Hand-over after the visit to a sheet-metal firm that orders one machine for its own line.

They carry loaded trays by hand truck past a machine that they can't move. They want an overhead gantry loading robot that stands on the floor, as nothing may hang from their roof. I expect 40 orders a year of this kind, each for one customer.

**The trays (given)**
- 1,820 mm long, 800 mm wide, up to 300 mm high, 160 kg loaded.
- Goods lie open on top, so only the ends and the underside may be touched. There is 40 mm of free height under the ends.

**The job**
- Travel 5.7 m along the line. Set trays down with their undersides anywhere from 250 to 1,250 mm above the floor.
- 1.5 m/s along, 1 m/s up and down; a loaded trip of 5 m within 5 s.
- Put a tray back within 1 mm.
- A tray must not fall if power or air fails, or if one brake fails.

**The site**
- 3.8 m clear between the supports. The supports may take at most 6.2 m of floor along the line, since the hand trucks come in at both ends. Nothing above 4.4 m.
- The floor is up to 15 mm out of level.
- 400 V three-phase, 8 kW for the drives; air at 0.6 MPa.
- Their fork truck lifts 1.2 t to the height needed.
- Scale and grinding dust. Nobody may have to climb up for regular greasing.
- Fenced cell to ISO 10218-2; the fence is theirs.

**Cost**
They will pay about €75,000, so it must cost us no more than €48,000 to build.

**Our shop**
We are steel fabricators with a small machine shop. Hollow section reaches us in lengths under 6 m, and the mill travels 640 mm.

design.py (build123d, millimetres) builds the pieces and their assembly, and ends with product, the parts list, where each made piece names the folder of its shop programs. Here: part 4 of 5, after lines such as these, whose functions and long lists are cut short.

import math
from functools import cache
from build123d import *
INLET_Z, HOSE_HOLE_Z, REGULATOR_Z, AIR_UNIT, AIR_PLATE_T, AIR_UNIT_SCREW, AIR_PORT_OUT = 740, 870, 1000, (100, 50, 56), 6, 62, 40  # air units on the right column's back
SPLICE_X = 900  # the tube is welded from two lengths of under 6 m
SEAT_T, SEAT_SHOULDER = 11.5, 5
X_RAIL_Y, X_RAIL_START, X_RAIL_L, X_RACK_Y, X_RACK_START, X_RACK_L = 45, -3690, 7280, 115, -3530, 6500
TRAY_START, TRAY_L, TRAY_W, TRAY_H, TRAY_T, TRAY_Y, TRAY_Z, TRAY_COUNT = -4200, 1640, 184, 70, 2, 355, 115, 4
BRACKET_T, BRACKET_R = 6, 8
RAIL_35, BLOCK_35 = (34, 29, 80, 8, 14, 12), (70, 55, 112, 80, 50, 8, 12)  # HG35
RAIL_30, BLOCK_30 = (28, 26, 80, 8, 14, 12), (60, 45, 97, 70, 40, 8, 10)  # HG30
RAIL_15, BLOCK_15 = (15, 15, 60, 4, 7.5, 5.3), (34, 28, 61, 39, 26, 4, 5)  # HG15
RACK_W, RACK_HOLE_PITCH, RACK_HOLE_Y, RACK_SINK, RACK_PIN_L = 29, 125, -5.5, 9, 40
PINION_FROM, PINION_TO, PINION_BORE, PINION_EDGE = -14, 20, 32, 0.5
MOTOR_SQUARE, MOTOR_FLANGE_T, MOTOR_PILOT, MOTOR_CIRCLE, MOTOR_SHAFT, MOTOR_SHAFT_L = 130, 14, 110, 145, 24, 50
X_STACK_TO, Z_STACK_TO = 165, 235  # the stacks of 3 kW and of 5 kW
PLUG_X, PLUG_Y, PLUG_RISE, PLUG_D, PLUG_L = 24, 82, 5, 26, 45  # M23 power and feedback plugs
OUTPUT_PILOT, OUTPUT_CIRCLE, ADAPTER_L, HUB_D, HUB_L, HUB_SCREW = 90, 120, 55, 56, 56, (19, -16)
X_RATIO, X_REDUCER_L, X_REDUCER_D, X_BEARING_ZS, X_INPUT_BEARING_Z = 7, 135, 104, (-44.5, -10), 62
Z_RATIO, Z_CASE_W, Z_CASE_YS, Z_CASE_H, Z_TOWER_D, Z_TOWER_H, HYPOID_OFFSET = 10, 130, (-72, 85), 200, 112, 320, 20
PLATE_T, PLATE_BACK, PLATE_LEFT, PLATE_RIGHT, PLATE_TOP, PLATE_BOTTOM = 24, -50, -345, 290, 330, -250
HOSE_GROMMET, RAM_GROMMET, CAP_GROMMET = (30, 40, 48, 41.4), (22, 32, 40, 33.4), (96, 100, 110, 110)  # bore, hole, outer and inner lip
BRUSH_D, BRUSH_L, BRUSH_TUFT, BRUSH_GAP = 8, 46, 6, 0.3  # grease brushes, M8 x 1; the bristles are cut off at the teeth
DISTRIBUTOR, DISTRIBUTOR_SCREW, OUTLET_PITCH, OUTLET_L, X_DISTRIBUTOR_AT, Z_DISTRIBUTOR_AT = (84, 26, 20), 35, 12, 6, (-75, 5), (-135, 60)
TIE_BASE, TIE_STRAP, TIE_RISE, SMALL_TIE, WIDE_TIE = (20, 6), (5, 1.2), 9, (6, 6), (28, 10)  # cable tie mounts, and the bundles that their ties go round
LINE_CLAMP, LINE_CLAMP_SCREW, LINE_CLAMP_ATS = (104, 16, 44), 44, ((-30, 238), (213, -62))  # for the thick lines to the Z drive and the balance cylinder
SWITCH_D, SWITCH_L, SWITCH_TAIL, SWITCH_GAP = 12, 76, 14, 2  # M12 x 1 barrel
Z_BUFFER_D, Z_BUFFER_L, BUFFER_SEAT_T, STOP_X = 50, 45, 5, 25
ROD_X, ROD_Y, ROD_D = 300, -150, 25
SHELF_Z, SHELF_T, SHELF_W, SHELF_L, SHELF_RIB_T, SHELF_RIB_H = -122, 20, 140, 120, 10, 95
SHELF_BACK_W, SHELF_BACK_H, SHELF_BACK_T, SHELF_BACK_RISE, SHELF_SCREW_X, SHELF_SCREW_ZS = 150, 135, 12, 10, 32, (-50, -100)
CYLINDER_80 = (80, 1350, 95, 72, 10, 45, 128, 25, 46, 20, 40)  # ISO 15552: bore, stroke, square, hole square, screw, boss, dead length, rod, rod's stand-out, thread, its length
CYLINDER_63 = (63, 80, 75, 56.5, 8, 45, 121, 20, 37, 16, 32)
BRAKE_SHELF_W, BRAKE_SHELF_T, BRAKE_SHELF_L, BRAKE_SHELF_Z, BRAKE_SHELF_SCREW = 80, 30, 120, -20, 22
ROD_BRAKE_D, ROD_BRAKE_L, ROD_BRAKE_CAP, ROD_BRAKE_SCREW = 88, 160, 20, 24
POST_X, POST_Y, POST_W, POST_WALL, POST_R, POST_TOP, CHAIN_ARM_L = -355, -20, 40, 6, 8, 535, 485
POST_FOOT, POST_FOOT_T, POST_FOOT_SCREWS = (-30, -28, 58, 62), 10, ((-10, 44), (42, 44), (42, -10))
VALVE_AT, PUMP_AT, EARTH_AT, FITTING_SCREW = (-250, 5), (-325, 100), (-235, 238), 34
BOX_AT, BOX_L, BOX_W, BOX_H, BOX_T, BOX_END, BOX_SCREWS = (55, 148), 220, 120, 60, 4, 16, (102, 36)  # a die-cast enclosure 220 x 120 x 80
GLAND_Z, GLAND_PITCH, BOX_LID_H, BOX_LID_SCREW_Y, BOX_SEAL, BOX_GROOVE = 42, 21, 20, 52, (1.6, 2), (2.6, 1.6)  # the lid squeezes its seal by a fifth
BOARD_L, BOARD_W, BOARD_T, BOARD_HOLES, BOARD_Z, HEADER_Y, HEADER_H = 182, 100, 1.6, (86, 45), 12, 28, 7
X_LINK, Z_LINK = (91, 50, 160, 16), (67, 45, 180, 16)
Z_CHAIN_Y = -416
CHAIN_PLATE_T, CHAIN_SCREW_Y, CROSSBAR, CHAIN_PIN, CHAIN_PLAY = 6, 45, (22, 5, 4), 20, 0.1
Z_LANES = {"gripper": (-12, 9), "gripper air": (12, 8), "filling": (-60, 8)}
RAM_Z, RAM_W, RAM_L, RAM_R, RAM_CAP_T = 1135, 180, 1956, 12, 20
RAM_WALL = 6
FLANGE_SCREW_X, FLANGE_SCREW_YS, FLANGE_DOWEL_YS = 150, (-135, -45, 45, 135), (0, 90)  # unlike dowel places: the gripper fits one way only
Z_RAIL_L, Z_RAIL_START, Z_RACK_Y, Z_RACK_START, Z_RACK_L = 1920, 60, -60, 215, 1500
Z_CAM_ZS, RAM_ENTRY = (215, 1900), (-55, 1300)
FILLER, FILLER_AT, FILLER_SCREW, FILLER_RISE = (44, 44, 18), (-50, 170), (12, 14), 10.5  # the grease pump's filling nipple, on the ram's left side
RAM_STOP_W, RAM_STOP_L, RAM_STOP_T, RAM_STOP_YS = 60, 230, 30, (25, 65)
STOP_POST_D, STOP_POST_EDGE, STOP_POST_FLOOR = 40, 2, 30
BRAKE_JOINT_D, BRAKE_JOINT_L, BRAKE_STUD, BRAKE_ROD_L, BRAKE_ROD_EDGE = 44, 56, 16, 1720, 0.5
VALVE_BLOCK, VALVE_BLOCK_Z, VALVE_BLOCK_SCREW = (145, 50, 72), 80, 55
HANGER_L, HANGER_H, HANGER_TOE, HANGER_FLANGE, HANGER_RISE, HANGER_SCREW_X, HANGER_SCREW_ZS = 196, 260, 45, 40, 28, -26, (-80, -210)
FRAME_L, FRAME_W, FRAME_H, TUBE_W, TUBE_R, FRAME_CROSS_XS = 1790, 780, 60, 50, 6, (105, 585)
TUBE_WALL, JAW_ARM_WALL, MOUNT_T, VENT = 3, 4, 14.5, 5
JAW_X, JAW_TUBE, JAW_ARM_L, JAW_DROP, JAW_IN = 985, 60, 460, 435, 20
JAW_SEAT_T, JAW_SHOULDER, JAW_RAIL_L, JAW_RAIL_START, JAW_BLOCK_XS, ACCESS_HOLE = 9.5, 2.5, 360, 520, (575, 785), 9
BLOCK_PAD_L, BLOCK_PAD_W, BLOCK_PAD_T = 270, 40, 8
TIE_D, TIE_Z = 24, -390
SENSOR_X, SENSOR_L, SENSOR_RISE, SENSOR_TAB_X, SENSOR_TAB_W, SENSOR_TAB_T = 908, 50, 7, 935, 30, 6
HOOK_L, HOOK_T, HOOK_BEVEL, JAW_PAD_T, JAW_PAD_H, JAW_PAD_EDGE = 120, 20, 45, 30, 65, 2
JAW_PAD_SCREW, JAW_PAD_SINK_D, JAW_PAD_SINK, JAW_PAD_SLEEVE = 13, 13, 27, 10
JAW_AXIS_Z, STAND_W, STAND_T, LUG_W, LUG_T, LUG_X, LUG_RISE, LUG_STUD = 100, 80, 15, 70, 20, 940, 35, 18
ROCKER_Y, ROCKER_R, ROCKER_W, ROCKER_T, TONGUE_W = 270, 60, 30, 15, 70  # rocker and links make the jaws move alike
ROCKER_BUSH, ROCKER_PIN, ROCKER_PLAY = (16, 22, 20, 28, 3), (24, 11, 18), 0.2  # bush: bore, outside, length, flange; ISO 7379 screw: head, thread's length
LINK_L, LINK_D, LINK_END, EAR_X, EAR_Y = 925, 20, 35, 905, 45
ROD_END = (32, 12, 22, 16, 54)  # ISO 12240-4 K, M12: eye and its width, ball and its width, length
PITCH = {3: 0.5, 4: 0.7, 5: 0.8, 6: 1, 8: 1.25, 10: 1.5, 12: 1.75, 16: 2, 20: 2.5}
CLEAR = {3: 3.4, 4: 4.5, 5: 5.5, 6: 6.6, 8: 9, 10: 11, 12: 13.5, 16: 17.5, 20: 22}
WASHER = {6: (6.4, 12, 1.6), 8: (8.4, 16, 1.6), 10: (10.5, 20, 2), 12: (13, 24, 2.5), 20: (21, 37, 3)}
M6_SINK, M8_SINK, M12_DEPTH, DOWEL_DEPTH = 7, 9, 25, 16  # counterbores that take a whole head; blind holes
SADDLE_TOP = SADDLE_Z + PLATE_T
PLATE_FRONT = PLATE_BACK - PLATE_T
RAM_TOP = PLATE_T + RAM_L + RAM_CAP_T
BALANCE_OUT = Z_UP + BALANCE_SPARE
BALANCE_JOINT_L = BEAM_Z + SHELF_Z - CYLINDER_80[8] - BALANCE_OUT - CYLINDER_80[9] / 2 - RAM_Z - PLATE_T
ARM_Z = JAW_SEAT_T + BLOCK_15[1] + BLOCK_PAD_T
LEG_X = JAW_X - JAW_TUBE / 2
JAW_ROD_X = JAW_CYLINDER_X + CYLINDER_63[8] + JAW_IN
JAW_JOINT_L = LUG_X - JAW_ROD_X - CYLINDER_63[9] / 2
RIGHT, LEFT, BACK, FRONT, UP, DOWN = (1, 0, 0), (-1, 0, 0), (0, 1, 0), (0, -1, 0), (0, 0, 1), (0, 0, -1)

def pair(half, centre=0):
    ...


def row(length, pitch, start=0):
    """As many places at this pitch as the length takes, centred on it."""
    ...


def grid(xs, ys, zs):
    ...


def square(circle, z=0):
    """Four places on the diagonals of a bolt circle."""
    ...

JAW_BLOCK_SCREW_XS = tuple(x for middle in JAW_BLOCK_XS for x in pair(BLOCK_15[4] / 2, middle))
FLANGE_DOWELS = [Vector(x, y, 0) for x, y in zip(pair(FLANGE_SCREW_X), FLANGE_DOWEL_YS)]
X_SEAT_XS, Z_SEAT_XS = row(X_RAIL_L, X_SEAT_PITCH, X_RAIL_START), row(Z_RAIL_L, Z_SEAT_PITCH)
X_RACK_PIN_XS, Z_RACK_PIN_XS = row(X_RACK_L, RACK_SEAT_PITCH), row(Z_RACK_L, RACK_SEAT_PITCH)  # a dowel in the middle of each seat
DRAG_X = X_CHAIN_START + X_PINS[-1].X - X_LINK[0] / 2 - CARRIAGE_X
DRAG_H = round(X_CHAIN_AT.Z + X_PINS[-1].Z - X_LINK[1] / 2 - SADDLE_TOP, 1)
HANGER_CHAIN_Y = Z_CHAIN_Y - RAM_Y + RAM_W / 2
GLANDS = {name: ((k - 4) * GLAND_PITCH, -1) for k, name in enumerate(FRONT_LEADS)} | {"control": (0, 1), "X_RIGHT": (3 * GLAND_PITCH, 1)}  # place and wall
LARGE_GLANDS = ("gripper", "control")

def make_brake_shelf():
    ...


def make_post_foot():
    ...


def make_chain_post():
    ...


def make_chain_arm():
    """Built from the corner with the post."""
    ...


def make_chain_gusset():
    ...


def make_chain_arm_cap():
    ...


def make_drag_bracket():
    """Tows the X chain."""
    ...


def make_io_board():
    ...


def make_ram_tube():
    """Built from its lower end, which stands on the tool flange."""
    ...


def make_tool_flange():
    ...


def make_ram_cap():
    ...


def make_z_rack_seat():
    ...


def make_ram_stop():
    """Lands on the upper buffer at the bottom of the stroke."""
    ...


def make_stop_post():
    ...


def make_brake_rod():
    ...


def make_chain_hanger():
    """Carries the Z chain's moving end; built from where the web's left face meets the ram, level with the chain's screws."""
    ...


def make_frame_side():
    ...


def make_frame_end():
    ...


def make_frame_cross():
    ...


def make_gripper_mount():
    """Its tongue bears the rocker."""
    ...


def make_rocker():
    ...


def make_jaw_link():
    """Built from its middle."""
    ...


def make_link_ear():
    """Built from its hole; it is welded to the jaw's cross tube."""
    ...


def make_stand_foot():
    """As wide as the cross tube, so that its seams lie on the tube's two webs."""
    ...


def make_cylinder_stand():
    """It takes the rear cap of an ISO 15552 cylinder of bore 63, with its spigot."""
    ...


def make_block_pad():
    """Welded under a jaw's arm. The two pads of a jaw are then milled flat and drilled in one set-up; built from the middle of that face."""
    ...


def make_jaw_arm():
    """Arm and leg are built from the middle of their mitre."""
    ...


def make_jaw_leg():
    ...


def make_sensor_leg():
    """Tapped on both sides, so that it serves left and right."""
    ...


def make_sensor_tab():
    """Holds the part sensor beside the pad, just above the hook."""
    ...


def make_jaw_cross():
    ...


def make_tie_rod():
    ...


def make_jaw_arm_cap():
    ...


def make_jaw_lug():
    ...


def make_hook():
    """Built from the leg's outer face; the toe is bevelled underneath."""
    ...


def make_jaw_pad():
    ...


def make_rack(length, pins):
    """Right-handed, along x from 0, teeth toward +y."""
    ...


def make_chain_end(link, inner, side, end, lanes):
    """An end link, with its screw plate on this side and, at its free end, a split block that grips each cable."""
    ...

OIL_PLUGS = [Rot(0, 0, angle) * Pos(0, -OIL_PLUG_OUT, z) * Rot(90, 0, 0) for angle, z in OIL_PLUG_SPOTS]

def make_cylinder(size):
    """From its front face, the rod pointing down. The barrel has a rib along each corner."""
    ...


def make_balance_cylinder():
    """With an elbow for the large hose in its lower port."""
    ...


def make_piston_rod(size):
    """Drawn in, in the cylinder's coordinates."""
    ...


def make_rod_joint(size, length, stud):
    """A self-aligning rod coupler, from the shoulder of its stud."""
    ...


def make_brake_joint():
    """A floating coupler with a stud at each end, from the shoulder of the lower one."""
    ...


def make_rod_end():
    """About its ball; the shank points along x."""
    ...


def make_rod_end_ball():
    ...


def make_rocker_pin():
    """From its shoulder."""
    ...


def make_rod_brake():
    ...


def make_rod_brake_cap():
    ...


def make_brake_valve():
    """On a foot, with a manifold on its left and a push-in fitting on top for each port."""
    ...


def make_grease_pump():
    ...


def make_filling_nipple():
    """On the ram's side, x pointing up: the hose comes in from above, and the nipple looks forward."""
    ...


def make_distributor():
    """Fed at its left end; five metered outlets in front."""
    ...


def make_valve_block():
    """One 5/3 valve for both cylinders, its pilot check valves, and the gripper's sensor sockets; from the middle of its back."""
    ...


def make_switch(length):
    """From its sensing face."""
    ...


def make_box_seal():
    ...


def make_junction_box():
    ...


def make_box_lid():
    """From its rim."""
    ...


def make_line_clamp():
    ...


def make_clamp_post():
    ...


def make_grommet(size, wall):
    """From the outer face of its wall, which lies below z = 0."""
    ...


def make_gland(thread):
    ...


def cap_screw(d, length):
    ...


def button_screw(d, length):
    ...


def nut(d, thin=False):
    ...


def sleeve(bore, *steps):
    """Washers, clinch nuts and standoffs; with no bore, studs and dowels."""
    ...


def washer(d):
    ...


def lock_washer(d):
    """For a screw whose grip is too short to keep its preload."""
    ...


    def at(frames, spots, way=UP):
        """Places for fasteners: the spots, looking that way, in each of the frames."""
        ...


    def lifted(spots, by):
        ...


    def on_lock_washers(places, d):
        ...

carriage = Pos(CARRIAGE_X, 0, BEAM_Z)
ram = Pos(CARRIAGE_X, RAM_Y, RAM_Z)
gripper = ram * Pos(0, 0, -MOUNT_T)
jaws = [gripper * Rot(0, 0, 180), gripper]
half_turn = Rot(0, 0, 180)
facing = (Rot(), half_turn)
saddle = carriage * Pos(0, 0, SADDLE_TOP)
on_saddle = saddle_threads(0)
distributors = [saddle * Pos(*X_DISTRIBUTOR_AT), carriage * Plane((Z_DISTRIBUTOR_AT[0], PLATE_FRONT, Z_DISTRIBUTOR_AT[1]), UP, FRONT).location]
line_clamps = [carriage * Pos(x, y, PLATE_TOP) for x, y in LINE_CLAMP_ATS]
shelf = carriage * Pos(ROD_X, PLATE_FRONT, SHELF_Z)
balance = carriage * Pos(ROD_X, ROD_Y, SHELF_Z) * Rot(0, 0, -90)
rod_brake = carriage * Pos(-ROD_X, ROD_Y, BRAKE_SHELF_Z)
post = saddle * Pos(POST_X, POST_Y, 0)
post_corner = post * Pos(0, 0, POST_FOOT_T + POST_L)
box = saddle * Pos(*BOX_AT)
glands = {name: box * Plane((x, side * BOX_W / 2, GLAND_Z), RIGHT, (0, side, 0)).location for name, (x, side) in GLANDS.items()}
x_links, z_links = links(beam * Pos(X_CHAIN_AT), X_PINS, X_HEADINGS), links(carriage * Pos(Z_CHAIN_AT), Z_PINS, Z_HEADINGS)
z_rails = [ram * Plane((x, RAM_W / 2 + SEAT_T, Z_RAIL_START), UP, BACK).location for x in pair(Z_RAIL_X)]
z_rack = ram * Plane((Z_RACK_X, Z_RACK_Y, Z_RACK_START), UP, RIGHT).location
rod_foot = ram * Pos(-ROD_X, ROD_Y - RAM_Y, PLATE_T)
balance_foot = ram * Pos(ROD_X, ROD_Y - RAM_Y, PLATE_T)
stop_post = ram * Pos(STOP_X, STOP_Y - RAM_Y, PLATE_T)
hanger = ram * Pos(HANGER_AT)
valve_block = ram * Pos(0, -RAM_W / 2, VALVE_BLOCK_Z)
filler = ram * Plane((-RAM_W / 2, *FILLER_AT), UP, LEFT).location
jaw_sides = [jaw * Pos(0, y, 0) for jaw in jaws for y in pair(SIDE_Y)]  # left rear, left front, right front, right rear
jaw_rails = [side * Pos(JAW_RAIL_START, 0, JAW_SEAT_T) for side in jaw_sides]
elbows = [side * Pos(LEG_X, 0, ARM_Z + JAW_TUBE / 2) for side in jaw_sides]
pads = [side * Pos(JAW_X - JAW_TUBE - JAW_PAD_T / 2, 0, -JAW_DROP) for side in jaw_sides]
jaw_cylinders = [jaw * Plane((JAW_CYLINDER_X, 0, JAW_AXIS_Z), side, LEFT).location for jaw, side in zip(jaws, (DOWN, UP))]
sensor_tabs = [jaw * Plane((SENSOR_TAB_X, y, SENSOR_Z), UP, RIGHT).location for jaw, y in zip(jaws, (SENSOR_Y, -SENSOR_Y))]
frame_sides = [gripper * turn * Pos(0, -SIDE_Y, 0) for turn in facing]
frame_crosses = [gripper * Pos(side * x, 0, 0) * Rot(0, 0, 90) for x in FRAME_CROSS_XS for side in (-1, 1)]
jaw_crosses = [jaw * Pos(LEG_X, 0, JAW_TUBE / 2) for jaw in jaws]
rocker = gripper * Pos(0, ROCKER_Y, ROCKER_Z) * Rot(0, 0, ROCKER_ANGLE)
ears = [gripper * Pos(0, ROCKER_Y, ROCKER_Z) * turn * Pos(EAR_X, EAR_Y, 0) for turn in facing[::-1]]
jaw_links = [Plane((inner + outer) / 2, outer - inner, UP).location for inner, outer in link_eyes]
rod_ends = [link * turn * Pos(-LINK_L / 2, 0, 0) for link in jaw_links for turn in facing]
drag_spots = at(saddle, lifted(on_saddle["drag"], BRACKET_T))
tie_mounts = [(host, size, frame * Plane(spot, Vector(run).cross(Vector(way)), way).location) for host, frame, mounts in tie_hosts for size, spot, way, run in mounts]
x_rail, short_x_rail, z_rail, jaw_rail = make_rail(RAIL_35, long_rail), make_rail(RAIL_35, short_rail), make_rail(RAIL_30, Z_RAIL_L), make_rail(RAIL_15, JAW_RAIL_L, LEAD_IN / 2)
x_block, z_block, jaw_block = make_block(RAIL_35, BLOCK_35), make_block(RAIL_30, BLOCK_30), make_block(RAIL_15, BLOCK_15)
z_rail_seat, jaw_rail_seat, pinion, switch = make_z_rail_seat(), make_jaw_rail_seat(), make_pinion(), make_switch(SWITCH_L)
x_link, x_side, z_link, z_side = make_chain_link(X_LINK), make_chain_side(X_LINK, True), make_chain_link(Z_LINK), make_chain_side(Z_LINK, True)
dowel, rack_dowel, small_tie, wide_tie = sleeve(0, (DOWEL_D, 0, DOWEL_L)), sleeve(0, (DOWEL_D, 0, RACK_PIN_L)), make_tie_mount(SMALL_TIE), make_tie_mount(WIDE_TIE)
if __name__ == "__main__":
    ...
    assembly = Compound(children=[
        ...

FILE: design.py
        *[place * cap_screw(8, 30) for place in at(shelf, grid(pair(SHELF_SCREW_X), -SHELF_BACK_T, SHELF_SCREW_ZS), FRONT)],  # Shelf screw
        balance * make_balance_cylinder(),  # Balance cylinder-1
        balance * Pos(0, 0, -BALANCE_OUT) * make_piston_rod(CYLINDER_80),  # Balance rod-1
        *[place * cap_screw(10, 35) for place in at(balance, grid(pair(CYLINDER_80[3] / 2), pair(CYLINDER_80[3] / 2), -SHELF_T), DOWN)],  # Balance screw
        *[place * cap_screw(10, 16) for place in at(balance, grid(pair(CYLINDER_80[3] / 2), pair(CYLINDER_80[3] / 2), CYLINDER_80[1] + CYLINDER_80[6]))],  # Cylinder cap screw
        balance_foot * make_rod_joint(CYLINDER_80, BALANCE_JOINT_L, PLATE_T - 2),  # Balance joint-1
        balance_foot * Pos(0, 0, BALANCE_JOINT_L) * nut(20, True),  # Balance nut-1
        carriage * Pos(-ROD_X, PLATE_FRONT, BRAKE_SHELF_Z) * make_brake_shelf(),  # Brake shelf-1
        *[place * cap_screw(12, 45) for place in at(carriage, grid(pair(BRAKE_SHELF_SCREW, -ROD_X), PLATE_BACK, BRAKE_SHELF_Z - BRAKE_SHELF_T / 2), BACK)],  # Brake shelf screw
        rod_brake * make_rod_brake(),  # Rod brake-1
        rod_brake * Pos(0, 0, ROD_BRAKE_L) * make_rod_brake_cap(),  # Rod brake cap-1
        *[place * cap_screw(6, 25) for place in at(rod_brake, grid(pair(ROD_BRAKE_SCREW), pair(ROD_BRAKE_SCREW), ROD_BRAKE_L + ROD_BRAKE_CAP - M6_SINK))],  # Brake cap screw
        *[place * cap_screw(8, 35) for place in at(rod_brake, grid(pair(ROD_BRAKE_SCREW), pair(ROD_BRAKE_SCREW), M8_SINK - BRAKE_SHELF_T), DOWN)],  # Rod brake screw

        post * make_post_foot(),  # Post foot-1
        post * Pos(0, 0, POST_FOOT_T) * make_chain_post(),  # Chain post-1
        post_corner * make_chain_arm(),  # Chain arm-1
        post_corner * Pos(0, -POST_W / 2, -POST_W / 2) * make_chain_gusset(),  # Chain gusset-1
        post_corner * Pos(0, -CHAIN_ARM_L, 0) * Rot(90, 0, 0) * make_chain_arm_cap(),  # Chain arm cap-1
        *[place * cap_screw(8, 25) for place in at(saddle, lifted(on_saddle["post"], POST_FOOT_T))],  # Post screw
        saddle * Pos(DRAG_X, 0, 0) * make_drag_bracket(),  # Drag bracket-1
        *[place * lock_washer(8) for place in drag_spots],  # Drag lock washer
        *[place * cap_screw(8, 25) for place in on_lock_washers(drag_spots, 8)],  # Drag screw
        *[place * cap_screw(6, 12) for place in at(saddle, grid(DRAG_X, pair(CHAIN_SCREW_Y, TRAY_Y), DRAG_H + CHAIN_PLATE_T))],  # X chain screw
        z_links[0] * make_chain_end(Z_LINK, False, -1, -1, Z_LANES),  # Z fixed end-1
        *[link * z_link for link in z_links[2:-1:2]],  # Z outer link
        *[link * turn * z_side for link in z_links[1:-1:2] for turn in (Rot(), half_turn)],  # Z inner plate
        z_links[-1] * make_chain_end(Z_LINK, True, 1, 1, Z_LANES),  # Z moving end-1
        *[place * cap_screw(6, 12) for place in at(post_corner, grid(-POST_W / 2 - CHAIN_PLATE_T, pair(CHAIN_SCREW_Y, Z_CHAIN_Y - POST_Y), 0), LEFT)],  # Chain arm screw
        saddle * Pos(*PUMP_AT) * make_grease_pump(),  # Grease pump-1
        *[place * make_distributor() for place in distributors],  # Distributor
        *[place * cap_screw(6, 35) for place in at(distributors, grid(pair(DISTRIBUTOR_SCREW), 0, DISTRIBUTOR[2]))],  # Distributor screw
        saddle * Pos(*VALVE_AT) * make_brake_valve(),  # Brake valve-1
        *[place * cap_screw(6, 16) for place in at(saddle, lifted(on_saddle["air"], AIR_PLATE_T))],  # Brake valve screw
        *[place * make_clamp_post() for place in at(saddle, on_saddle["lines"])],  # Clamp post
        *[place * make_line_clamp() for place in line_clamps],  # Line clamp
        *[place * cap_screw(6, 55) for place in at(line_clamps, grid(pair(LINE_CLAMP_SCREW), 0, LINE_CLAMP[2]))],  # Line clamp screw
        *[place * small_tie for _, size, place in tie_mounts if size == SMALL_TIE],  # Small tie mount
        *[place * wide_tie for _, size, place in tie_mounts if size == WIDE_TIE],  # Wide tie mount
        *[place * Pos(0, 0, TIE_BASE[1] / 2) * button_screw(4, 8) for _, _, place in tie_mounts],  # Tie screw
        box * make_junction_box(),  # Junction box-1
        *[place * cap_screw(6, 20) for place in at(saddle, lifted(on_saddle["box"], 2 * BOX_T))],  # Box screw
        box * Pos(0, 0, BOARD_Z) * make_io_board(),  # IO board-1
        *[place * button_screw(3, 6) for place in at(box, grid(pair(BOARD_HOLES[0]), pair(BOARD_HOLES[1]), BOARD_Z + BOARD_T))],  # Board screw
        *[place * make_gland(12) for name, place in glands.items() if name not in LARGE_GLANDS],  # Small gland
        *[glands[name] * make_gland(16) for name in LARGE_GLANDS],  # Large gland
        box * Pos(0, 0, BOX_H) * make_box_seal(),  # Box seal-1
        box * Pos(0, 0, BOX_H) * make_box_lid(),  # Box lid-1
        *[place * cap_screw(4, 30) for place in at(box, grid(pair(BOX_SCREWS[0]), pair(BOX_LID_SCREW_Y), BOX_H + BOX_LID_H))],  # Lid screw

        ram * make_tool_flange(),  # Tool flange-1
        ram * Pos(0, 0, PLATE_T) * make_ram_tube(),  # Ram tube-1
        ram * Pos(0, 0, PLATE_T + RAM_L) * make_ram_cap(),  # Ram cap-1
        *[place * make_grommet(RAM_GROMMET, RAM_WALL) for place in at(ram, grid(RAM_ENTRY[0], -RAM_W / 2, RAM_ENTRY[1]), FRONT)],  # Ram grommet
        *[place * Pos(x, 0, -SEAT_T) * z_rail_seat for place in z_rails for x in Z_SEAT_XS],  # Z rail seat
        *[z_rack * Pos(x, 0, -RACK_W / 2 - SEAT_T) * make_z_rack_seat() for x in Z_RACK_PIN_XS],  # Z rack seat
        *[place * z_rail for place in z_rails],  # Z rail
        *[place * cap_screw(8, 25) for place in at(z_rails, grid(row(Z_RAIL_L, RAIL_30[2]), 0, RAIL_30[1] - RAIL_30[5]))],  # Z rail screw
        z_rack * make_rack(Z_RACK_L, Z_RACK_PIN_XS),  # Z rack-1
        *[place * cap_screw(8, 30) for place in at(z_rack, grid(row(Z_RACK_L, RACK_HOLE_PITCH), RACK_HOLE_Y, RACK_W / 2 - RACK_SINK))],  # Z rack screw
        *[place * rack_dowel for place in at(z_rack, grid(Z_RACK_PIN_XS, RACK_HOLE_Y, -RACK_W / 2 - SEAT_T))],  # Z rack dowel
        ram * Pos(STOP_X, 0, RAM_TOP) * make_ram_stop(),  # Ram stop-1
        *[place * cap_screw(12, 45) for place in at(ram, grid(STOP_X, RAM_STOP_YS, RAM_TOP + RAM_STOP_T))],  # Ram stop screw
        stop_post * make_stop_post(),  # Stop post-1
        stop_post * Pos(0, 0, STOP_POST_FLOOR) * cap_screw(12, 50),  # Stop post screw-1
        rod_foot * make_brake_joint(),  # Brake joint-1
        rod_foot * Pos(0, 0, BRAKE_JOINT_L) * make_brake_rod(),  # Brake rod-1
        hanger * make_chain_hanger(),  # Chain hanger-1
        *[place * cap_screw(6, 12) for place in at(hanger, grid(HANGER_SCREW_X, -BRACKET_T, HANGER_SCREW_ZS), FRONT)],  # Hanger screw
        *[place * cap_screw(6, 12) for place in at(hanger, grid(-CHAIN_PLATE_T, pair(CHAIN_SCREW_Y, HANGER_CHAIN_Y), 0), LEFT)],  # Z chain screw
        valve_block * make_valve_block(),  # Valve block-1
        *[place * cap_screw(6, 50) for place in at(valve_block, grid(pair(VALVE_BLOCK_SCREW), M6_SINK - VALVE_BLOCK[1], 0), FRONT)],  # Valve block screw
        filler * make_filling_nipple(),  # Filling nipple-1
        *[place * cap_screw(6, 25) for place in at(filler, grid(FILLER_SCREW[0], pair(FILLER_SCREW[1]), FILLER[2]))],  # Nipple screw

        *[place * make_frame_side() for place in frame_sides],  # Frame side
        *[jaw * Pos((FRAME_L - TUBE_W) / 2, 0, 0) * Rot(0, 0, 90) * make_frame_end() for jaw in jaws],  # Frame end
        *[place * make_frame_cross() for place in frame_crosses],  # Frame cross
        gripper * make_gripper_mount(),  # Gripper mount-1
        *[place * washer(12) for place in at(ram, grid(pair(FLANGE_SCREW_X), FLANGE_SCREW_YS, PLATE_T))],  # Flange washer

        *[place * cap_screw(12, 40) for place in at(ram, grid(pair(FLANGE_SCREW_X), FLANGE_SCREW_YS, PLATE_T + WASHER[12][2]))],  # Flange screw
        *[place * dowel for place in at(gripper, FLANGE_DOWELS)],  # Flange dowel
        *[place * Pos(JAW_RAIL_L / 2, 0, -JAW_SEAT_T) * jaw_rail_seat for place in jaw_rails],  # Jaw rail seat
        *[place * jaw_rail for place in jaw_rails],  # Jaw rail
        *[place * cap_screw(4, 16) for place in at(jaw_rails, grid(row(JAW_RAIL_L, RAIL_15[2]), 0, RAIL_15[1] - RAIL_15[5]))],  # Jaw rail screw
        *[jaw * Pos(FRAME_CROSS_XS[1], 0, 0) * make_stand_foot() for jaw in jaws],  # Stand foot
        *[jaw * Pos(FRAME_CROSS_XS[1], 0, 0) * make_cylinder_stand() for jaw in jaws],  # Cylinder stand
        *[place * make_cylinder(CYLINDER_63) for place in jaw_cylinders],  # Jaw cylinder
        *[place * cap_screw(8, 30) for place in at(jaws, grid(FRAME_CROSS_XS[1] - STAND_T / 2, pair(CYLINDER_63[3] / 2), pair(CYLINDER_63[3] / 2, JAW_AXIS_Z)), LEFT)],  # Stand screw
        *[place * Pos(0, 0, -JAW_IN) * make_piston_rod(CYLINDER_63) for place in jaw_cylinders],  # Jaw rod
        *[place * nut(16, True) for place in at(jaws, grid(JAW_ROD_X, 0, JAW_AXIS_Z), RIGHT)],  # Jaw rod nut
        *[place * make_rod_joint(CYLINDER_63, JAW_JOINT_L, LUG_STUD) for place in at(jaws, grid(LUG_X, 0, JAW_AXIS_Z), LEFT)],  # Jaw joint
        *[side * Pos(x, 0, JAW_SEAT_T) * turn * jaw_block for side in jaw_sides for x, turn in zip(JAW_BLOCK_XS, facing)],  # Jaw block
        *[side * Pos(sum(JAW_BLOCK_XS) / 2, 0, ARM_Z - BLOCK_PAD_T) * make_block_pad() for side in jaw_sides],  # Block pad
        *[place * cap_screw(4, 16) for place in at(jaw_sides, grid(JAW_BLOCK_SCREW_XS, pair(BLOCK_15[4] / 2), ARM_Z + JAW_ARM_WALL))],  # Jaw block screw
        *[elbow * make_jaw_arm() for elbow in elbows],  # Jaw arm
        *[elbow * Pos(JAW_TUBE / 2 - JAW_ARM_L, 0, 0) * Rot(0, -90, 0) * make_jaw_arm_cap() for elbow in elbows],  # Jaw arm cap
        *[elbow * make_jaw_leg() for elbow in elbows[::3]],  # Jaw leg
        *[elbow * make_sensor_leg() for elbow in elbows[1:3]],  # Sensor leg
        *[place * make_jaw_cross() for place in jaw_crosses],  # Jaw cross
        *[jaw * Pos(LEG_X, 0, TIE_Z) * Rot(90, 0, 0) * make_tie_rod() for jaw in jaws],  # Tie rod
        *[jaw * Pos(LUG_X, 0, JAW_TUBE) * make_jaw_lug() for jaw in jaws],  # Jaw lug
        *[side * Pos(JAW_X, 0, -JAW_DROP) * make_hook() for side in jaw_sides],  # Hook
        *[place * make_jaw_pad() for place in pads],  # Jaw pad
        *[place * sleeve(CLEAR[6], (JAW_PAD_SLEEVE, 0, JAW_PAD_H - JAW_PAD_SINK)) for place in at(pads, grid(0, pair(JAW_PAD_SCREW), 0))],  # Pad sleeve
        *[place * washer(6) for place in at(pads, grid(0, pair(JAW_PAD_SCREW), JAW_PAD_H - JAW_PAD_SINK))],  # Pad washer
        *[place * cap_screw(6, 50) for place in at(pads, grid(0, pair(JAW_PAD_SCREW), JAW_PAD_H - JAW_PAD_SINK + WASHER[6][2]))],  # Pad screw
        *[place * make_sensor_tab() for place in sensor_tabs],  # Sensor tab
        *[tab * Pos(0, 0, SENSOR_X - SENSOR_TAB_X) * make_switch(SENSOR_L) for tab in sensor_tabs],  # Part sensor
        *[place * nut(12, True) for tab in sensor_tabs for side in (-1, 1) for place in at(tab, grid(0, 0, side * SENSOR_TAB_T / 2), (0, 0, side))],  # Sensor nut
        *[place * make_link_ear() for place in ears],  # Link ear
        rocker * make_rocker(),  # Rocker-1
        rocker * Pos(0, 0, -ROCKER_BUSH[4]) * sleeve(ROCKER_BUSH[0], (ROCKER_BUSH[3], 0, ROCKER_BUSH[4]), (ROCKER_BUSH[1], 0, ROCKER_BUSH[2])),  # Rocker bush-1
        gripper * Pos(0, ROCKER_Y, MOUNT_T) * make_rocker_pin(),  # Rocker pin-1
        *[place * Rot(0, 90, 0) * make_jaw_link() for place in jaw_links],  # Jaw link
        *[place * make_rod_end() for place in rod_ends],  # Rod end
        *[place * make_rod_end_ball() for place in rod_ends],  # Rod end ball
        *[place * nut(12, True) for place in at(rod_ends, grid(LINK_END, 0, 0), LEFT)],  # Link nut
        *[place * Pos(0, 0, ROD_END[3] / 2) * cap_screw(12, 30) for place in rod_ends],  # Link screw
    ])

    # ---- Pieces
    ORANGE, RED_ORANGE, BLACK, ZINC, BLACKENED = "#e9731a paint", "#ea4e18 paint", "#2a2b2f paint", "zinc steel", "blackened steel"
    S235, S355 = "mild steel S235", "structural steel S355"
    made = {
        (S235, BLACK): ["Floor plate", "Push block", "Foot plate", "Buttress lid", "Head plate", "Column cap", "Buffer block", "Brake shelf"],
        (S355, BLACK): ["Shaft", "Cable shaft", "Buttress", "Brace", "Z drive mount", "X drive mount"],
        (S355, ORANGE): ["Long beam tube", "Short beam tube", "Carriage plate", "Saddle", "Lower carrier", "Ram tube", "Ram cap", "Tool flange"],
        (S355, ZINC): ["Ram stop"],
        (S235, ORANGE): ["Diaphragm", "Beam pad", "X rail seat", "X rack seat", "Tray arm", "Shelf back", "Cylinder shelf", "Shelf rib", "Post foot", "Chain post", "Chain arm", "Chain gusset",
                         "Chain arm cap", "Z rail seat", "Z rack seat"],
        (S235, RED_ORANGE): ["Frame side", "Frame end", "Frame cross", "Gripper mount", "Jaw rail seat", "Cylinder stand", "Jaw arm", "Jaw arm cap", "Jaw leg", "Sensor leg", "Jaw cross", "Tie rod",
                             "Jaw lug", "Hook", "Stand foot", "Block pad", "Sensor tab", "Link ear"],
        (S235, ZINC): ["End cap", "Switch cam", "Drag bracket", "Chain hanger", "Mesh block", "Limit ramp", "Striker", "Buffer seat", "Rocker"],
        (S235, "steel"): ["Mesh shim"],
        ("aluminium 6061-T6", "aluminium"): ["Glide bar", "Jaw link"],
        ("steel C45", BLACKENED): ["Levelling pad", "Pinion spacer", "End washer", "Stop post"],
        ("galvanised steel DX51D", ZINC): ["Tray", "Pinion guard", "Pinion hood"],
        ("case-hardening steel 16MnCr5", "steel"): ["Pinion"],
        ("hardened shaft steel", "chrome"): ["Brake rod"],
        ("acetal (POM)", "black plastic"): ["Jaw pad"],
        ("FR4", "green"): ["IO board"],
    }
    # Cap screws are of class 10.9. Screws, studs and dowels on the carriage, the ram and the jaws are set with thread locker, which has no join of its own
    standard = {
        "ISO4762 M4x12": ["Button screw"], "ISO4762 M4x16": ["Jaw rail screw", "Jaw block screw"], "ISO4762 M4x30": ["Lid screw"], "ISO4762 M5x12": ["Socket screw"],
        "ISO4762 M6x12": ["Earth screw", "Cam screw", "Ramp screw", "Striker screw", "X chain screw", "Hanger screw", "Z chain screw", "Chain arm screw"],
        "ISO4762 M6x16": ["Air unit screw", "Brake valve screw", "Riser screw", "Chain anchor screw"], "ISO4762 M6x20": ["Clamp screw", "Box screw"], "ISO4762 M6x25": ["Brake cap screw", "Nipple screw"],
        "ISO4762 M6x35": ["Distributor screw", "Mesh block screw"], "ISO4762 M6x50": ["Valve block screw", "Pad screw"], "ISO4762 M6x55": ["Line clamp screw"],
        "ISO4762 M8x16": ["Tray arm screw", "Tank screw"], "ISO4762 M8x25": ["X rail screw", "Z rail screw", "X block screw", "Reducer screw", "Post screw", "Drag screw"],
        "ISO4762 M8x30": ["X rack screw", "Z rack screw", "Motor screw", "Shelf screw", "Stand screw"], "ISO4762 M8x35": ["Z block screw", "Mesh screw", "Rod brake screw"],
        "ISO4762 M10x16": ["Cylinder cap screw"], "ISO4762 M10x25": ["Pinion screw"], "ISO4762 M10x35": ["X mount screw", "Balance screw"],
        "ISO4762 M12x30": ["Link screw"], "ISO4762 M12x40": ["Flange screw"], "ISO4762 M12x45": ["Plate screw", "Brake shelf screw", "Ram stop screw", "Z mount screw"], "ISO4762 M12x50": ["Stop post screw"],
        "ISO4762 M12x80": ["Buffer screw"],
        "ISO7045 M3x6": ["Board screw"], "ISO7380 M4x8": ["Tie screw"], "ISO7380 M5x10": ["Guard screw"], "ISO7380 M6x16": ["Tray screw", "Hood screw", "Glide bar screw"], "ISO7380 M8x12": ["End cap screw"],
        "ISO4017 M16x60": ["Push screw"], "ISO4017 M20x45": ["Head bolt"], "ISO4017 M20x100": ["Jack screw"], "ROD M20x200": ["Stud"],
        "ISO7040 M6": ["Chain anchor nut", "Tray nut"], "ISO4032 M8": ["Mesh nut"], "ISO4032 M20": ["Jack nut", "Stud nut"], "ISO4035 M8x1": ["Brush nut"], "ISO4035 M12": ["Link nut"], "ISO4035 M12x1": ["Switch nut", "Sensor nut"],
        "ISO4035 M16": ["Push nut"], "ISO4035 M16x1.5": ["Jaw rod nut"], "ISO4035 M20x1.5": ["Balance nut"],
        "ISO7089 M6": ["Pad washer"], "ISO7089 M8": ["Z block washer"], "ISO7089 M10": ["Mount washer"], "ISO7089 M12": ["Flange washer"], "ISO7089 M20": ["Anchor washer", "Stud washer", "Head washer"],
        "ISO2338 10x30": ["Saddle dowel", "Mount dowel", "Flange dowel", "Block pin"], "ISO2338 10x40": ["X rack dowel", "Z rack dowel"],
        "GLAND M12": ["Small gland"], "GLAND M16": ["Large gland"],
    }
    lock_washers = {  # size and grams
        (5, 0.2): ["Guard lock washer"], (6, 0.3): ["Earth lock washer", "Glide bar lock washer", "Striker lock washer", "Hood lock washer"],
        (8, 0.5): ["End cap lock washer", "Tank lock washer", "Tray arm lock washer", "Drag lock washer"], (10, 0.9): ["Pinion lock washer"],
    }
    blackened = {"Push screw", "Push nut", "Jack screw", "Jack nut", "Stud", "Stud nut", "Stud washer", "Buffer screw", "Balance nut", "Cylinder cap screw", "Motor screw", "X rack screw", "Z rack screw"}

    def bought(name, material, finish, grams, *threads):
        return {"bought": name, "material": material, "finish": finish, "grams": grams, **({"threads": [t for group in threads for t in group]} if threads else {})}

    def tapped(spots, way, d, depth, pitch=None, male=False):
        return [{"male": male, "d": d, "pitch": pitch or PITCH[d], "from": tuple(spot), "to": tuple(spot - Vector(way) * depth)} for spot in spots]

    def stud(z, d, length, pitch=None):
        return tapped(grid(0, 0, z), UP, d, length, pitch, True)

    def block_threads(block):
        return tapped(grid(pair(block[4] / 2), pair(block[4] / 2), block[1]), UP, *block[5:])

    def cylinder_threads(size):
        corners = pair(size[3] / 2)
        return tapped(grid(corners, corners, 0), DOWN, size[4], 2 * size[4] + 1) + tapped(grid(corners, corners, size[1] + size[6]), UP, size[4], 2 * size[4] + 1)

    def joint_threads(size, length, stud_l):
        return stud(0, size[9], stud_l, 1.5) + tapped(grid(0, 0, length), UP, *size[9:], 1.5)

    def motor_parts(axis, name, stack_to, housing_grams, stator_grams, rotor_grams):
        sockets = tapped(grid(pair(PLUG_X), PLUG_Y, stack_to + PLUG_RISE), UP, 23, 10, 1, True)
        parts = {"housing": ("aluminium", BLACK, housing_grams, sockets), "stator": ("steel", "copper", stator_grams), "rotor": ("steel", "steel", rotor_grams), "cover": ("aluminium", BLACK, 900),
                 "front bearing": ("steel", "steel", 200), "rear bearing": ("steel", "steel", 130), "brake": ("steel", ZINC, 1900), "encoder": ("aluminium", "aluminium", 200)}
        return {f"{axis} motor {part}": bought(name, *words) for part, words in parts.items()}

    X_MOTOR, Z_MOTOR = (f"AC servo motor 400 V {rating}, 3000 rpm rated and 4500 at most, with 24 V brake 30 Nm and multiturn absolute encoder" for rating in ("3 kW 9.5 Nm", "5 kW 15.9 Nm"))
    X_REDUCER, Z_REDUCER = "planetary reducer 7:1, 220 Nm", "right-angle hypoid reducer 10:1, 300 Nm"
    X_GUIDE, Z_GUIDE, JAW_GUIDE = (f"profile rail guide HG{size}, preloaded, with wipers" for size in (35, 30, 15))
    BALANCER, JAW_CYLINDER = "air cylinder ISO 15552 80 x 1350, low friction, with silencer", "air cylinder ISO 15552 63 x 80 with two piston switches"
    X_CHAIN, Z_CHAIN, NYLON = "energy chain 128 x 32 inside, R175, with pivoting ends", "energy chain 148 x 27 inside, R130, with pivoting ends", ("PA6-GF30", "#2c2e35 plastic")
    ROD_BRAKE, ENCLOSURE = "rod brake 25 mm 10 kN, spring applied, air released, with a switch that reports it free", "die-cast enclosure 220 x 120 x 80, IP66, with tapped gland holes"
    ROD_END_M12 = "rod end ISO 12240-4 K, M12 male, maintenance-free"
    box_threads = [
        tapped(grid(pair(BOARD_HOLES[0]), pair(BOARD_HOLES[1]), BOARD_Z), UP, 3, BOARD_Z - BOX_T), tapped(grid(pair(BOX_SCREWS[0]), pair(BOX_LID_SCREW_Y), BOX_H), UP, 4, 14),
        *[tapped(grid(x, side * BOX_W / 2, GLAND_Z), (0, side, 0), 16 if name in LARGE_GLANDS else 12, BOX_T, 1.5) for name, (x, side) in GLANDS.items()]]
    shaft_thread = tapped(grid(0, 0, PINION_FROM + 1), DOWN, 10, 24)
    hub_thread = tapped(grid(HUB_SCREW[0], 1, HUB_SCREW[1]), FRONT, 6, 16)
    units = {
        "Anchor": bought("bonded concrete anchor M20 with nut", "steel", ZINC, 260),
        "Power socket": bought("connector Han-Modular in a 16 B surface housing, keyed: 2 x 3 poles 690 V 40 A for the motors, 6 poles 16 A for their brakes, and earth", "aluminium", "grey paint", 450),
        "Signal socket": bought("connector Han 16 B in a surface housing, keyed, 72 poles, 24 V 10 A", "aluminium", "grey paint", 400),
        "Earth lug": bought("crimped ring lug M6 for 6 mm2", "copper", "tin", 3),
        "Air inlet": bought("air service unit G1/4: coupling, filter, lockable shut-off valve that vents, and monitored 24 V 3 W dump valve", "aluminium", "aluminium", 900),
        "Stop button": bought("emergency stop station 24 V, two channels", "PC", "red plastic", 150),
        "X rail": bought(X_GUIDE, "steel", "steel", 23700),
        "Short X rail": bought(X_GUIDE, "steel", "steel", 22200),
        "X block": bought(X_GUIDE, "steel", "steel", 1450, block_threads(BLOCK_35)),
        "Z rail": bought(Z_GUIDE, "steel", "steel", 8600),
        "Z block": bought(Z_GUIDE, "steel", BLACKENED, 880, block_threads(BLOCK_30)),
        "Jaw rail": bought(JAW_GUIDE, "steel", "steel", 520),
        "Jaw block": bought(JAW_GUIDE, "steel", BLACKENED, 180, block_threads(BLOCK_15)),
        "X rack": bought("helical rack module 3, 29 x 29, hardened and ground, matched set of 6500", "steel", BLACKENED, 36400),
        "Z rack": bought("helical rack module 3, 29 x 29 x 1500, hardened and ground", "steel", BLACKENED, 8400),
        "Key": bought("parallel key DIN 6885 B 10 x 8 x 32", "steel", "steel", 20),
        "Saddle diamond pin": bought("diamond locating pin with a small head, hardened: shank 11 s6 x 16, head 9.9 x 15 with lands of 2", "steel", "steel", 17),
        "X buffer": bought("polyurethane buffer 60 x 80, M12", "TPU", "black rubber", 250, stud(0, 12, 20)),
        "Z buffer": bought("polyurethane buffer 50 x 45, M8", "TPU", "black rubber", 110, stud(0, 8, 20)),
        "Hose grommet": bought("push-in grommet 30 x 40", "rubber NBR", "black rubber", 10),
        "Tray grommet": bought("edge protection strip for 2 mm sheet", "rubber NBR", "black rubber", 8),
        "Small tie mount": bought("screw mount with cable tie, for a bundle of 6", "PA6", "black plastic", 2),
        "Wide tie mount": bought("screw mount with cable tie, for a bundle of 28 x 10", "PA6", "black plastic", 4),
        "Line clamp": bought("split clamp block for four lines, 9 to 26", "PP", "black plastic", 50),
        "Riser clamp": bought("split strain relief block for eight lines, 5 to 14", "PP", "black plastic", 95),
        "Clamp post": bought("hexagon spacer M6, male and female, cut to length", "steel", ZINC, 100, stud(0, 6, 12), tapped(grid(0, 0, PLATE_TOP - SADDLE_TOP), UP, 6, 15)),
        "Junction box": bought(ENCLOSURE, "aluminium", "grey paint", 1000, *box_threads),
        "Box lid": bought(ENCLOSURE, "aluminium", "grey paint", 500),
        "Box seal": bought(ENCLOSURE, "rubber NBR", "black rubber", 2),
        "Ram grommet": bought("push-in grommet 22 x 32", "rubber NBR", "black rubber", 7),
        "Cap grommet": bought("edge protection ring 100", "rubber NBR", "black rubber", 20),
        "Pad sleeve": bought("knurled compression limiter 6.6 x 10 x 38", "steel", ZINC, 13),
        "X fixed end": bought(X_CHAIN, *NYLON, 300),
        "X outer link": bought(X_CHAIN, *NYLON, 235),
        "X inner plate": bought(X_CHAIN, *NYLON, 105),
        "X moving end": bought(X_CHAIN, *NYLON, 300),
        "Z fixed end": bought(Z_CHAIN, *NYLON, 230),
        "Z outer link": bought(Z_CHAIN, *NYLON, 170),
        "Z inner plate": bought(Z_CHAIN, *NYLON, 70),
        "Z moving end": bought(Z_CHAIN, *NYLON, 230),
        "Switch": bought("inductive switch M12 x 1, range 4 mm, 24 V PNP, normally closed", "brass", "nickel", 40, stud(SWITCH_L, SWITCH_D, SWITCH_L, 1)),
        "Part sensor": bought("photoelectric sensor M12 x 1, background suppression at 50 mm, 24 V PNP", "brass", "nickel", 30, stud(SENSOR_L, SWITCH_D, SENSOR_L, 1)),
        **motor_parts("X", X_MOTOR, X_STACK_TO, 2900, 5200, 3400),
        **motor_parts("Z", Z_MOTOR, Z_STACK_TO, 3600, 8200, 4900),
        "Motor plug": bought("keyed cable plug M23, power contacts 630 V 30 A", "zinc", "nickel", 110, tapped(grid(0, 0, 0), UP, 23, 10, 1)),
        "X reducer housing": bought(X_REDUCER, "steel", BLACK, 5200, tapped(square(OUTPUT_CIRCLE), DOWN, 8, MOTOR_FLANGE_T), tapped(square(MOTOR_CIRCLE, X_REDUCER_L), UP, 8, 20)),
        "X output shaft": bought(X_REDUCER, "steel", "steel", 1500, shaft_thread),
        "Planet": bought(X_REDUCER, "steel", "steel", 135),
        "Sun shaft": bought(X_REDUCER, "steel", "steel", 950, hub_thread),
        "X output bearing": bought(X_REDUCER, "steel", "steel", 270),
        "X input bearing": bought(X_REDUCER, "steel", "steel", 150),
        "X shaft seal": bought(X_REDUCER, "rubber FKM", "black rubber", 20),
        "Z reducer housing": bought(Z_REDUCER, "aluminium", BLACK, 11000, tapped([Vector(0, s.X, s.Y) for s in square(OUTPUT_CIRCLE)], LEFT, 8, 14),
                                    tapped([s + Vector(Z_CASE_W / 2, HYPOID_OFFSET, 0) for s in square(MOTOR_CIRCLE, Z_TOWER_H)], UP, 8, 20)),
        "Z output shaft": bought(Z_REDUCER, "steel", "steel", 4000, shaft_thread),
        "Hypoid shaft": bought(Z_REDUCER, "steel", "steel", 2900, hub_thread),
        "Z output bearing": bought(Z_REDUCER, "steel", "steel", 270),
        "Z input bearing": bought(Z_REDUCER, "steel", "steel", 150),
        "Z shaft seal": bought(Z_REDUCER, "rubber FKM", "black rubber", 20),
        "Z reducer cover": bought(Z_REDUCER, "aluminium", "aluminium", 100),
        "Oil plug": bought(Z_REDUCER, "steel", ZINC, 7),
        "Balance cylinder": bought(BALANCER, "aluminium", "#dcdde2 paint", 9500, cylinder_threads(CYLINDER_80)),
        "Balance rod": bought(BALANCER, "steel", "chrome", 6200, stud(-CYLINDER_80[8], *CYLINDER_80[9:], 1.5)),
        "Balance joint": bought("self-aligning rod coupler M20 x 1.5", "steel", BLACKENED, 900, joint_threads(CYLINDER_80, BALANCE_JOINT_L, PLATE_T - 2)),
        "Rod brake": bought(ROD_BRAKE, "steel", "#e2e0dc paint", 5500, tapped(grid(pair(ROD_BRAKE_SCREW), pair(ROD_BRAKE_SCREW), 0), DOWN, 8, 18),
                            tapped(grid(pair(ROD_BRAKE_SCREW), pair(ROD_BRAKE_SCREW), ROD_BRAKE_L), UP, 6, 15)),
        "Rod brake cap": bought(ROD_BRAKE, "steel", BLACKENED, 800),
        "Brake joint": bought("floating rod coupler M20 x 1.5 to M16, 2 mm and 4 degrees of play, 20 kN", "steel", BLACKENED, 600, stud(0, CYLINDER_80[9], PLATE_T - 2, 1.5),
                              stud(BRAKE_JOINT_L + 1.5 * BRAKE_STUD, BRAKE_STUD, 1.5 * BRAKE_STUD)),
        "Air tank": bought("air receiver 48 l, 11 bar, with safety valve and drain", "aluminium", "aluminium", 9500),
        "Grease pump": bought("grease pump 24 V 5 W, two outlets and a filling port", "PA6", "grey plastic", 750, stud(0, 12, 20)),
        "Filling nipple": bought("grease nipple with dust cap on a wall block, for a high-pressure hose 8 x 4", "aluminium", "aluminium", 110),
        "Distributor": bought("progressive grease distributor, five outlets", "aluminium", "aluminium", 130),
        "Grease brush": bought("lubricating brush M8 x 1", "brass", "brass", 15, stud(BRUSH_L, BRUSH_D, BRUSH_L - BRUSH_TUFT, 1)),
        "Regulator": bought("regulator G1/4 with check valve, gauge, lockable bleed valve and 24 V pressure switch", "aluminium", "aluminium", 750),
        "Brake valve": bought("3/2 solenoid valve 24 V 2 W, vents without current, on a supply manifold", "aluminium", "aluminium", 350),
        "Valve block": bought("valve block, one 5/3 valve 24 V 2 W that vents in its middle, with pilot check valves, manual bleed and sensor sockets", "aluminium", "black paint", 1100),
        "Rocker bush": bought("flanged bush ISO 2795, 16 x 22 x 20, sintered bronze", "bronze", "bronze", 30),
        "Rocker pin": bought("shoulder screw ISO 7379 16 x 20, M12", "steel", BLACKENED, 85, stud(0, 12, ROCKER_PIN[2])),
        "Rod end": bought(ROD_END_M12, "steel", ZINC, 70, tapped(grid(ROD_END[4], 0, 0), RIGHT, 12, ROD_END[4] - ROD_END[0] / 2 - 2, male=True)),
        "Rod end ball": bought(ROD_END_M12, "steel", "steel", 25),
        "Jaw cylinder": bought(JAW_CYLINDER, "aluminium", "aluminium", 1450, cylinder_threads(CYLINDER_63)),
        "Jaw rod": bought(JAW_CYLINDER, "steel", "chrome", 700, stud(-CYLINDER_63[8], *CYLINDER_63[9:], 1.5)),
        "Jaw joint": bought("self-aligning rod coupler M16 x 1.5", "steel", ZINC, 550, joint_threads(CYLINDER_63, JAW_JOINT_L, LUG_STUD)),
    }
    pieces = {name: {"folder": name.lower().replace(" ", "_"), "material": material, "finish": finish} for (material, finish), names in made.items() for name in names}
    pieces |= {name: {"bought": size, **({"finish": BLACKENED} if name in blackened else {})} for size, names in standard.items() for name in names}
    pieces |= {name: bought(f"ribbed lock washer DIN 9250 S, M{d}", "spring steel", ZINC, grams) for (d, grams), names in lock_washers.items() for name in names}
    pieces |= units

    def of(name, count=1, lot=0):
        """The names of a piece's copies: the first so many, or a later lot of so many."""
        return [f"{name}-{lot * count + k + 1}" for k in range(count)]

    def each(*names, lot=0):
        """The copies of several pieces, each given as a name or as (name, count)."""
        return [copy for name in names for copy in of(*((name, 1) if isinstance(name, str) else name), lot)]

    def ties_on(*hosts):
        """The tie mounts of these groups: the mount, its screw, and the way that it looks."""
        sizes = [size for _, size, _ in tie_mounts]
        return [(f"{'Small' if size == SMALL_TIE else 'Wide'} tie mount-{sizes[:k + 1].count(size)}", f"Tie screw-{k + 1}", tuple(round(v) for v in place.z_axis.direction))
                for k, (host, size, place) in enumerate(tie_mounts) if host in hosts]

    def tie_copies(*hosts):
        return [copy for mount, screw, _ in ties_on(*hosts) for copy in (mount, screw)]

    X_RAIL_SCREWS, X_RACK_SCREWS = 2 * len(row(X_RAIL_L, RAIL_35[2])), X_RACK_L // RACK_HOLE_PITCH
    Z_RAIL_SCREWS, Z_RACK_SCREWS = 2 * len(row(Z_RAIL_L, RAIL_30[2])), Z_RACK_L // RACK_HOLE_PITCH
    JAW_RAIL_SCREWS = 4 * len(row(JAW_RAIL_L, RAIL_15[2]))
    upper_seats, lower_seats, rack_seats = of("X rail seat", len(X_SEAT_XS)), of("X rail seat", len(X_SEAT_XS), 1), of("X rack seat", len(X_RACK_PIN_XS))
    z_rail_seats, z_rack_seats = of("Z rail seat", 2 * len(Z_SEAT_XS)), of("Z rack seat", len(Z_RACK_PIN_XS))
    motor_fixed = [[f"{axis} motor {part}-1" for part in ("housing", "cover", "stator", "front bearing", "rear bearing", "brake", "encoder")] for axis in "XZ"]
    rotors = each("X motor rotor", "Z motor rotor")
    x_reducer_fixed = each("X reducer housing", ("X output bearing", 2), "X input bearing", "X shaft seal")
    z_reducer_fixed = each("Z reducer housing", ("Z output bearing", 2), ("Z input bearing", 2), "Z shaft seal", "Z reducer cover", ("Oil plug", len(OIL_PLUGS)))
    pinion_set = ("Key", "Pinion spacer", "Pinion", "End washer", "Pinion lock washer", "Pinion screw")
    jaw_set = (("Jaw block", 4), ("Jaw block screw", 16), ("Jaw arm", 2), ("Jaw arm cap", 2), "Jaw leg", "Sensor leg", "Jaw cross", "Tie rod", "Jaw lug", ("Hook", 2), ("Jaw pad", 2), ("Pad sleeve", 4), ("Pad washer", 4),
               ("Pad screw", 4), "Part sensor", ("Sensor nut", 2), "Jaw rod", "Jaw rod nut", "Jaw joint", ("Block pad", 2), "Sensor tab", "Link ear")
    link_set, eye_set = ("Jaw link", ("Rod end", 2), ("Link nut", 2)), ("Rod end ball", "Link screw")
    SIDES = ("left", "right")

    bodies = {
        "frame": ["Floor plate-1"],
        "carriage": each(
            ("X block", 4), "Saddle", "Lower carrier", ("X block screw", 16), "Carriage plate", ("Plate screw", 8), "Saddle dowel", "Saddle diamond pin", ("Z block", 4), ("Z block washer", 16), ("Z block screw", 16),
            ("Block pin", 4), ("Buffer seat", 2), ("Striker", 2), ("Striker screw", 4), "Mesh shim", ("Striker lock washer", 4), ("Guard lock washer", 2), ("Hood lock washer", 2), ("Drag lock washer", 2),
            ("Z buffer", 2), ("Switch", 6), ("Switch nut", 6), "X drive mount", ("Mount washer", 4), ("X mount screw", 4), "Mesh block", ("Mesh block screw", 2), "Mesh screw", "Mesh nut", "Z drive mount", ("Z mount screw", 4),
            ("Mount dowel", 2), ("Reducer screw", 8), ("Motor plug", 4), ("Motor screw", 8), "Pinion guard", ("Guard screw", 2), "Pinion hood", ("Hood screw", 2), ("Grease brush", 2), ("Brush nut", 4), "Shelf back", "Cylinder shelf",
            ("Shelf rib", 2), ("Shelf screw", 4), "Balance cylinder", ("Balance screw", 4), ("Cylinder cap screw", 4), "Brake shelf", ("Brake shelf screw", 2), "Rod brake", "Rod brake cap", ("Brake cap screw", 4), ("Rod brake screw", 4),
            "Post foot", "Chain post", "Chain arm", "Chain gusset", "Chain arm cap", ("Post screw", 3), "Drag bracket", ("Drag screw", 2), ("X chain screw", 2), "X moving end", "Z fixed end", ("Chain arm screw", 2),
            "Grease pump", ("Distributor", 2), ("Distributor screw", 4), "Brake valve", ("Brake valve screw", 2), ("Clamp post", 2), ("Line clamp", 2), ("Line clamp screw", 4),
            "Junction box", ("Box screw", 4), "IO board", ("Board screw", 4), ("Small gland", len(GLANDS) - 2), ("Large gland", 2), "Box seal", "Box lid", ("Lid screw", 4))
            + each("Earth lug", "Earth lock washer", "Earth screw", lot=1) + x_reducer_fixed + z_reducer_fixed + motor_fixed[0] + motor_fixed[1] + tie_copies("saddle", "carrier", "plate", "Z drive", "chain arm"),
        "ram": each(
            "Tool flange", "Ram tube", "Ram cap", "Ram grommet", ("Z rail", 2), ("Z rail screw", Z_RAIL_SCREWS), ("Z rack screw", Z_RACK_SCREWS), "Ram stop", ("Ram stop screw", 2),
            "Stop post", "Stop post screw", "Brake joint", "Brake rod", ("Z rack dowel", len(Z_RACK_PIN_XS)), "Chain hanger", ("Hanger screw", 2), ("Z chain screw", 2), "Valve block", ("Valve block screw", 2), "Filling nipple", ("Nipple screw", 2), "Balance rod",
            "Balance joint", "Balance nut", ("Frame side", 2), ("Frame end", 2), ("Frame cross", 4), "Gripper mount", ("Flange washer", 8), ("Flange screw", 8), ("Flange dowel", 2), ("Jaw rail seat", 4), ("Jaw rail", 4),
            ("Jaw rail screw", JAW_RAIL_SCREWS), ("Stand foot", 2), ("Cylinder stand", 2), ("Jaw cylinder", 2), ("Stand screw", 8), "Rocker pin", "Z rack", "Z moving end")
            + z_rail_seats + z_rack_seats + of("Switch cam", 5)[3:] + of("Cam screw", 10)[6:] + tie_copies("gripper", "ram"),
        **{f"{side} jaw": each(*jaw_set, lot=k) + each(*eye_set, lot=2 * k + 1) + tie_copies(f"jaw {k + 1}") for k, side in enumerate(SIDES)},
        "rocker": each("Rocker", "Rocker bush", *eye_set) + each(*eye_set, lot=2),
        **{f"{side} link": each(*link_set, lot=k) for k, side in enumerate(SIDES)},
        "X pinion": each(*pinion_set, "X output shaft", ("Planet", 3)),  # the planets also spin on their pins
        "Z pinion": each(*pinion_set, lot=1) + ["Z output shaft-1"],
        "X rotor": [rotors[0], "Sun shaft-1", "Clamp screw-1"],
        "Z rotor": [rotors[1], "Hypoid shaft-1", "Clamp screw-2"],
    }

    # Each link of an energy chain is a body; the first and the last are screwed to what the chain connects.
    chains = {"X": (X_LINK, x_links, "frame", "carriage"), "Z": (Z_LINK, z_links, "carriage", "ram")}
    link_bodies = {axis: [fixed, *[f"{axis} link {k}" for k in range(1, len(frames) - 1)], moving] for axis, (_, frames, fixed, moving) in chains.items()}
    link_copies = {axis: [of(f"{axis} inner plate", 2, k // 2) if k % 2 else [f"{axis} outer link-{k // 2}"] for k in range(1, len(names) - 1)] for axis, names in link_bodies.items()}
    for axis in chains:
        bodies |= dict(zip(link_bodies[axis][1:], link_copies[axis]))

    def whole_chain(axis):
        return each(f"{axis} fixed end", f"{axis} moving end") + [copy for link in link_copies[axis] for copy in link]

    def welds(piece, *others):
        return [[piece, other, "weld"] for other in others]

    # All welds are MAG fillet or butt welds. Beam, ram, gripper frame and jaws are straightened and stress relieved after welding; the routes have no step for it
    # Seats and shoulders are then milled in line out of 3 to 8.5 of stock. Last, the seats of one weldment, and the ram's tool flange, are ground in one set-up, and drilled.
    shafts = ("Shaft-1", "Cable shaft-1")
    legs = ("Jaw leg-1", "Sensor leg-1", "Sensor leg-2", "Jaw leg-2")
    joins = [
        *[join for k, shaft in enumerate(shafts) for join in (
            *welds(f"Floor plate-{k + 1}", *of("Push block", 4, k)), *welds(shaft, *each("Foot plate", "Buttress", "Brace", "Column cap", lot=k)),
            *welds(f"Buttress-{k + 1}", *each("Foot plate", "Buttress lid", lot=k)), *welds(f"Head plate-{k + 1}", *each("Brace", "Column cap", lot=k)))],
        *welds("Long beam tube-1", "Short beam tube-1", "Diaphragm-1", "Diaphragm-2", "Beam pad-1"), *welds("Short beam tube-1", "Diaphragm-3", "Beam pad-2"),
        *[["Long beam tube-1" if x < SPLICE_X else "Short beam tube-1", seat, "weld"]
          for seat, x in zip(upper_seats + lower_seats + rack_seats, (*X_SEAT_XS, *X_SEAT_XS, *(X_RACK_START + x for x in X_RACK_PIN_XS)))],
        *welds("Shelf back-1", "Cylinder shelf-1", *of("Shelf rib", 2)), *welds("Cylinder shelf-1", *of("Shelf rib", 2)),
        *welds("Chain post-1", "Post foot-1", "Chain arm-1", "Chain gusset-1"), *welds("Chain arm-1", "Chain gusset-1", "Chain arm cap-1"),
        *welds("Ram tube-1", "Tool flange-1", "Ram cap-1", *z_rail_seats, *z_rack_seats),
        *welds("Frame side-1", *of("Frame end", 2), *of("Frame cross", 4), "Jaw rail seat-2", "Jaw rail seat-3"),
        *welds("Frame side-2", *of("Frame end", 2), *of("Frame cross", 4), "Jaw rail seat-1", "Jaw rail seat-4"),
        *welds("Gripper mount-1", *of("Frame cross", 2)), *[join for k in range(2) for join in welds(f"Stand foot-{k + 1}", f"Frame cross-{k + 3}", f"Cylinder stand-{k + 1}")],
        *[join for k, leg in enumerate(legs) for join in (
            *welds(leg, *each("Jaw arm", "Hook", lot=k), *each("Jaw cross", "Tie rod", lot=k // 2)), *welds(f"Jaw arm-{k + 1}", *each("Jaw arm cap", "Block pad", lot=k)))],
        *[join for k in range(2) for join in (*welds(f"Jaw cross-{k + 1}", *each("Jaw lug", "Link ear", lot=k)), *welds(f"Sensor leg-{k + 1}", f"Sensor tab-{k + 1}"))],
        *[[pin, "Saddle-1", "press"] for pin in each("Saddle dowel", "Saddle diamond pin")],  # the diamond pin goes in with its lands up and down
        *[[pin, host, "press"] for name, host in (("Mount dowel", "Z drive mount-1"), ("Flange dowel", "Gripper mount-1")) for pin in of(name, 2)],
        *[[pin, host, "press"] for k, host in enumerate(("Saddle-1", "Carriage plate-1")) for pin in of("Block pin", 2, k)],
        *[[seat.replace("seat", "dowel"), seat, "press"] for seat in rack_seats + z_rack_seats],
        ["Rocker bush-1", "Rocker-1", "press"],
        *[[bush, f"Jaw pad-{k // 2 + 1}", "press"] for k, bush in enumerate(of("Pad sleeve", 8))],
        ["Sun shaft-1", rotors[0], "clamp"], ["Hypoid shaft-1", rotors[1], "clamp"],
    ]

    # ---- Order of assembly

    def put(copies, way=UP, travel=100):
        return {"put": [copies] if isinstance(copies, str) else copies, "from": way, "travel": travel}

    def singly(copies, way=UP, travel=100):
        return [put(copy, way, travel) for copy in copies]

    def group(name, steps, way=UP, travel=300):
        return [{"group": name, "steps": steps}, put("@" + name, way, travel)]

    def locked(name, count, way=UP, lot=0):
        """Screws, each on its lock washer."""
        return [put(of(f"{name} {part}", count, lot), way) for part in ("lock washer", "screw")]

    def tie_steps(host):
        mounts = ties_on(host)
        return [put([mount[k] for mount in mounts if mount[2] == way], way, 20) for way in dict.fromkeys(mount[2] for mount in mounts) for k in range(2)]

    def brush_steps(k, cover, out):
        """A grease brush is set in its cover between two nuts."""
        return [put(cover), put(f"Grease brush-{k + 1}", out), put(f"Brush nut-{2 * k + 1}", tuple(-v for v in out), 40), put(f"Brush nut-{2 * k + 2}", out)]

    def link_steps(k):
        steps = [put(f"Jaw link-{k + 1}")]
        for n in (2 * k, 2 * k + 1):
            shank = rod_ends[n].x_axis.direction
            steps += group(f"rod end {n + 1}", [put(each("Rod end", "Rod end ball", lot=n)), put(f"Link nut-{n + 1}", tuple(shank))], tuple(-shank), 40)
        return [*group(f"link {k + 1}", steps), put(of("Link screw", 2, k))]
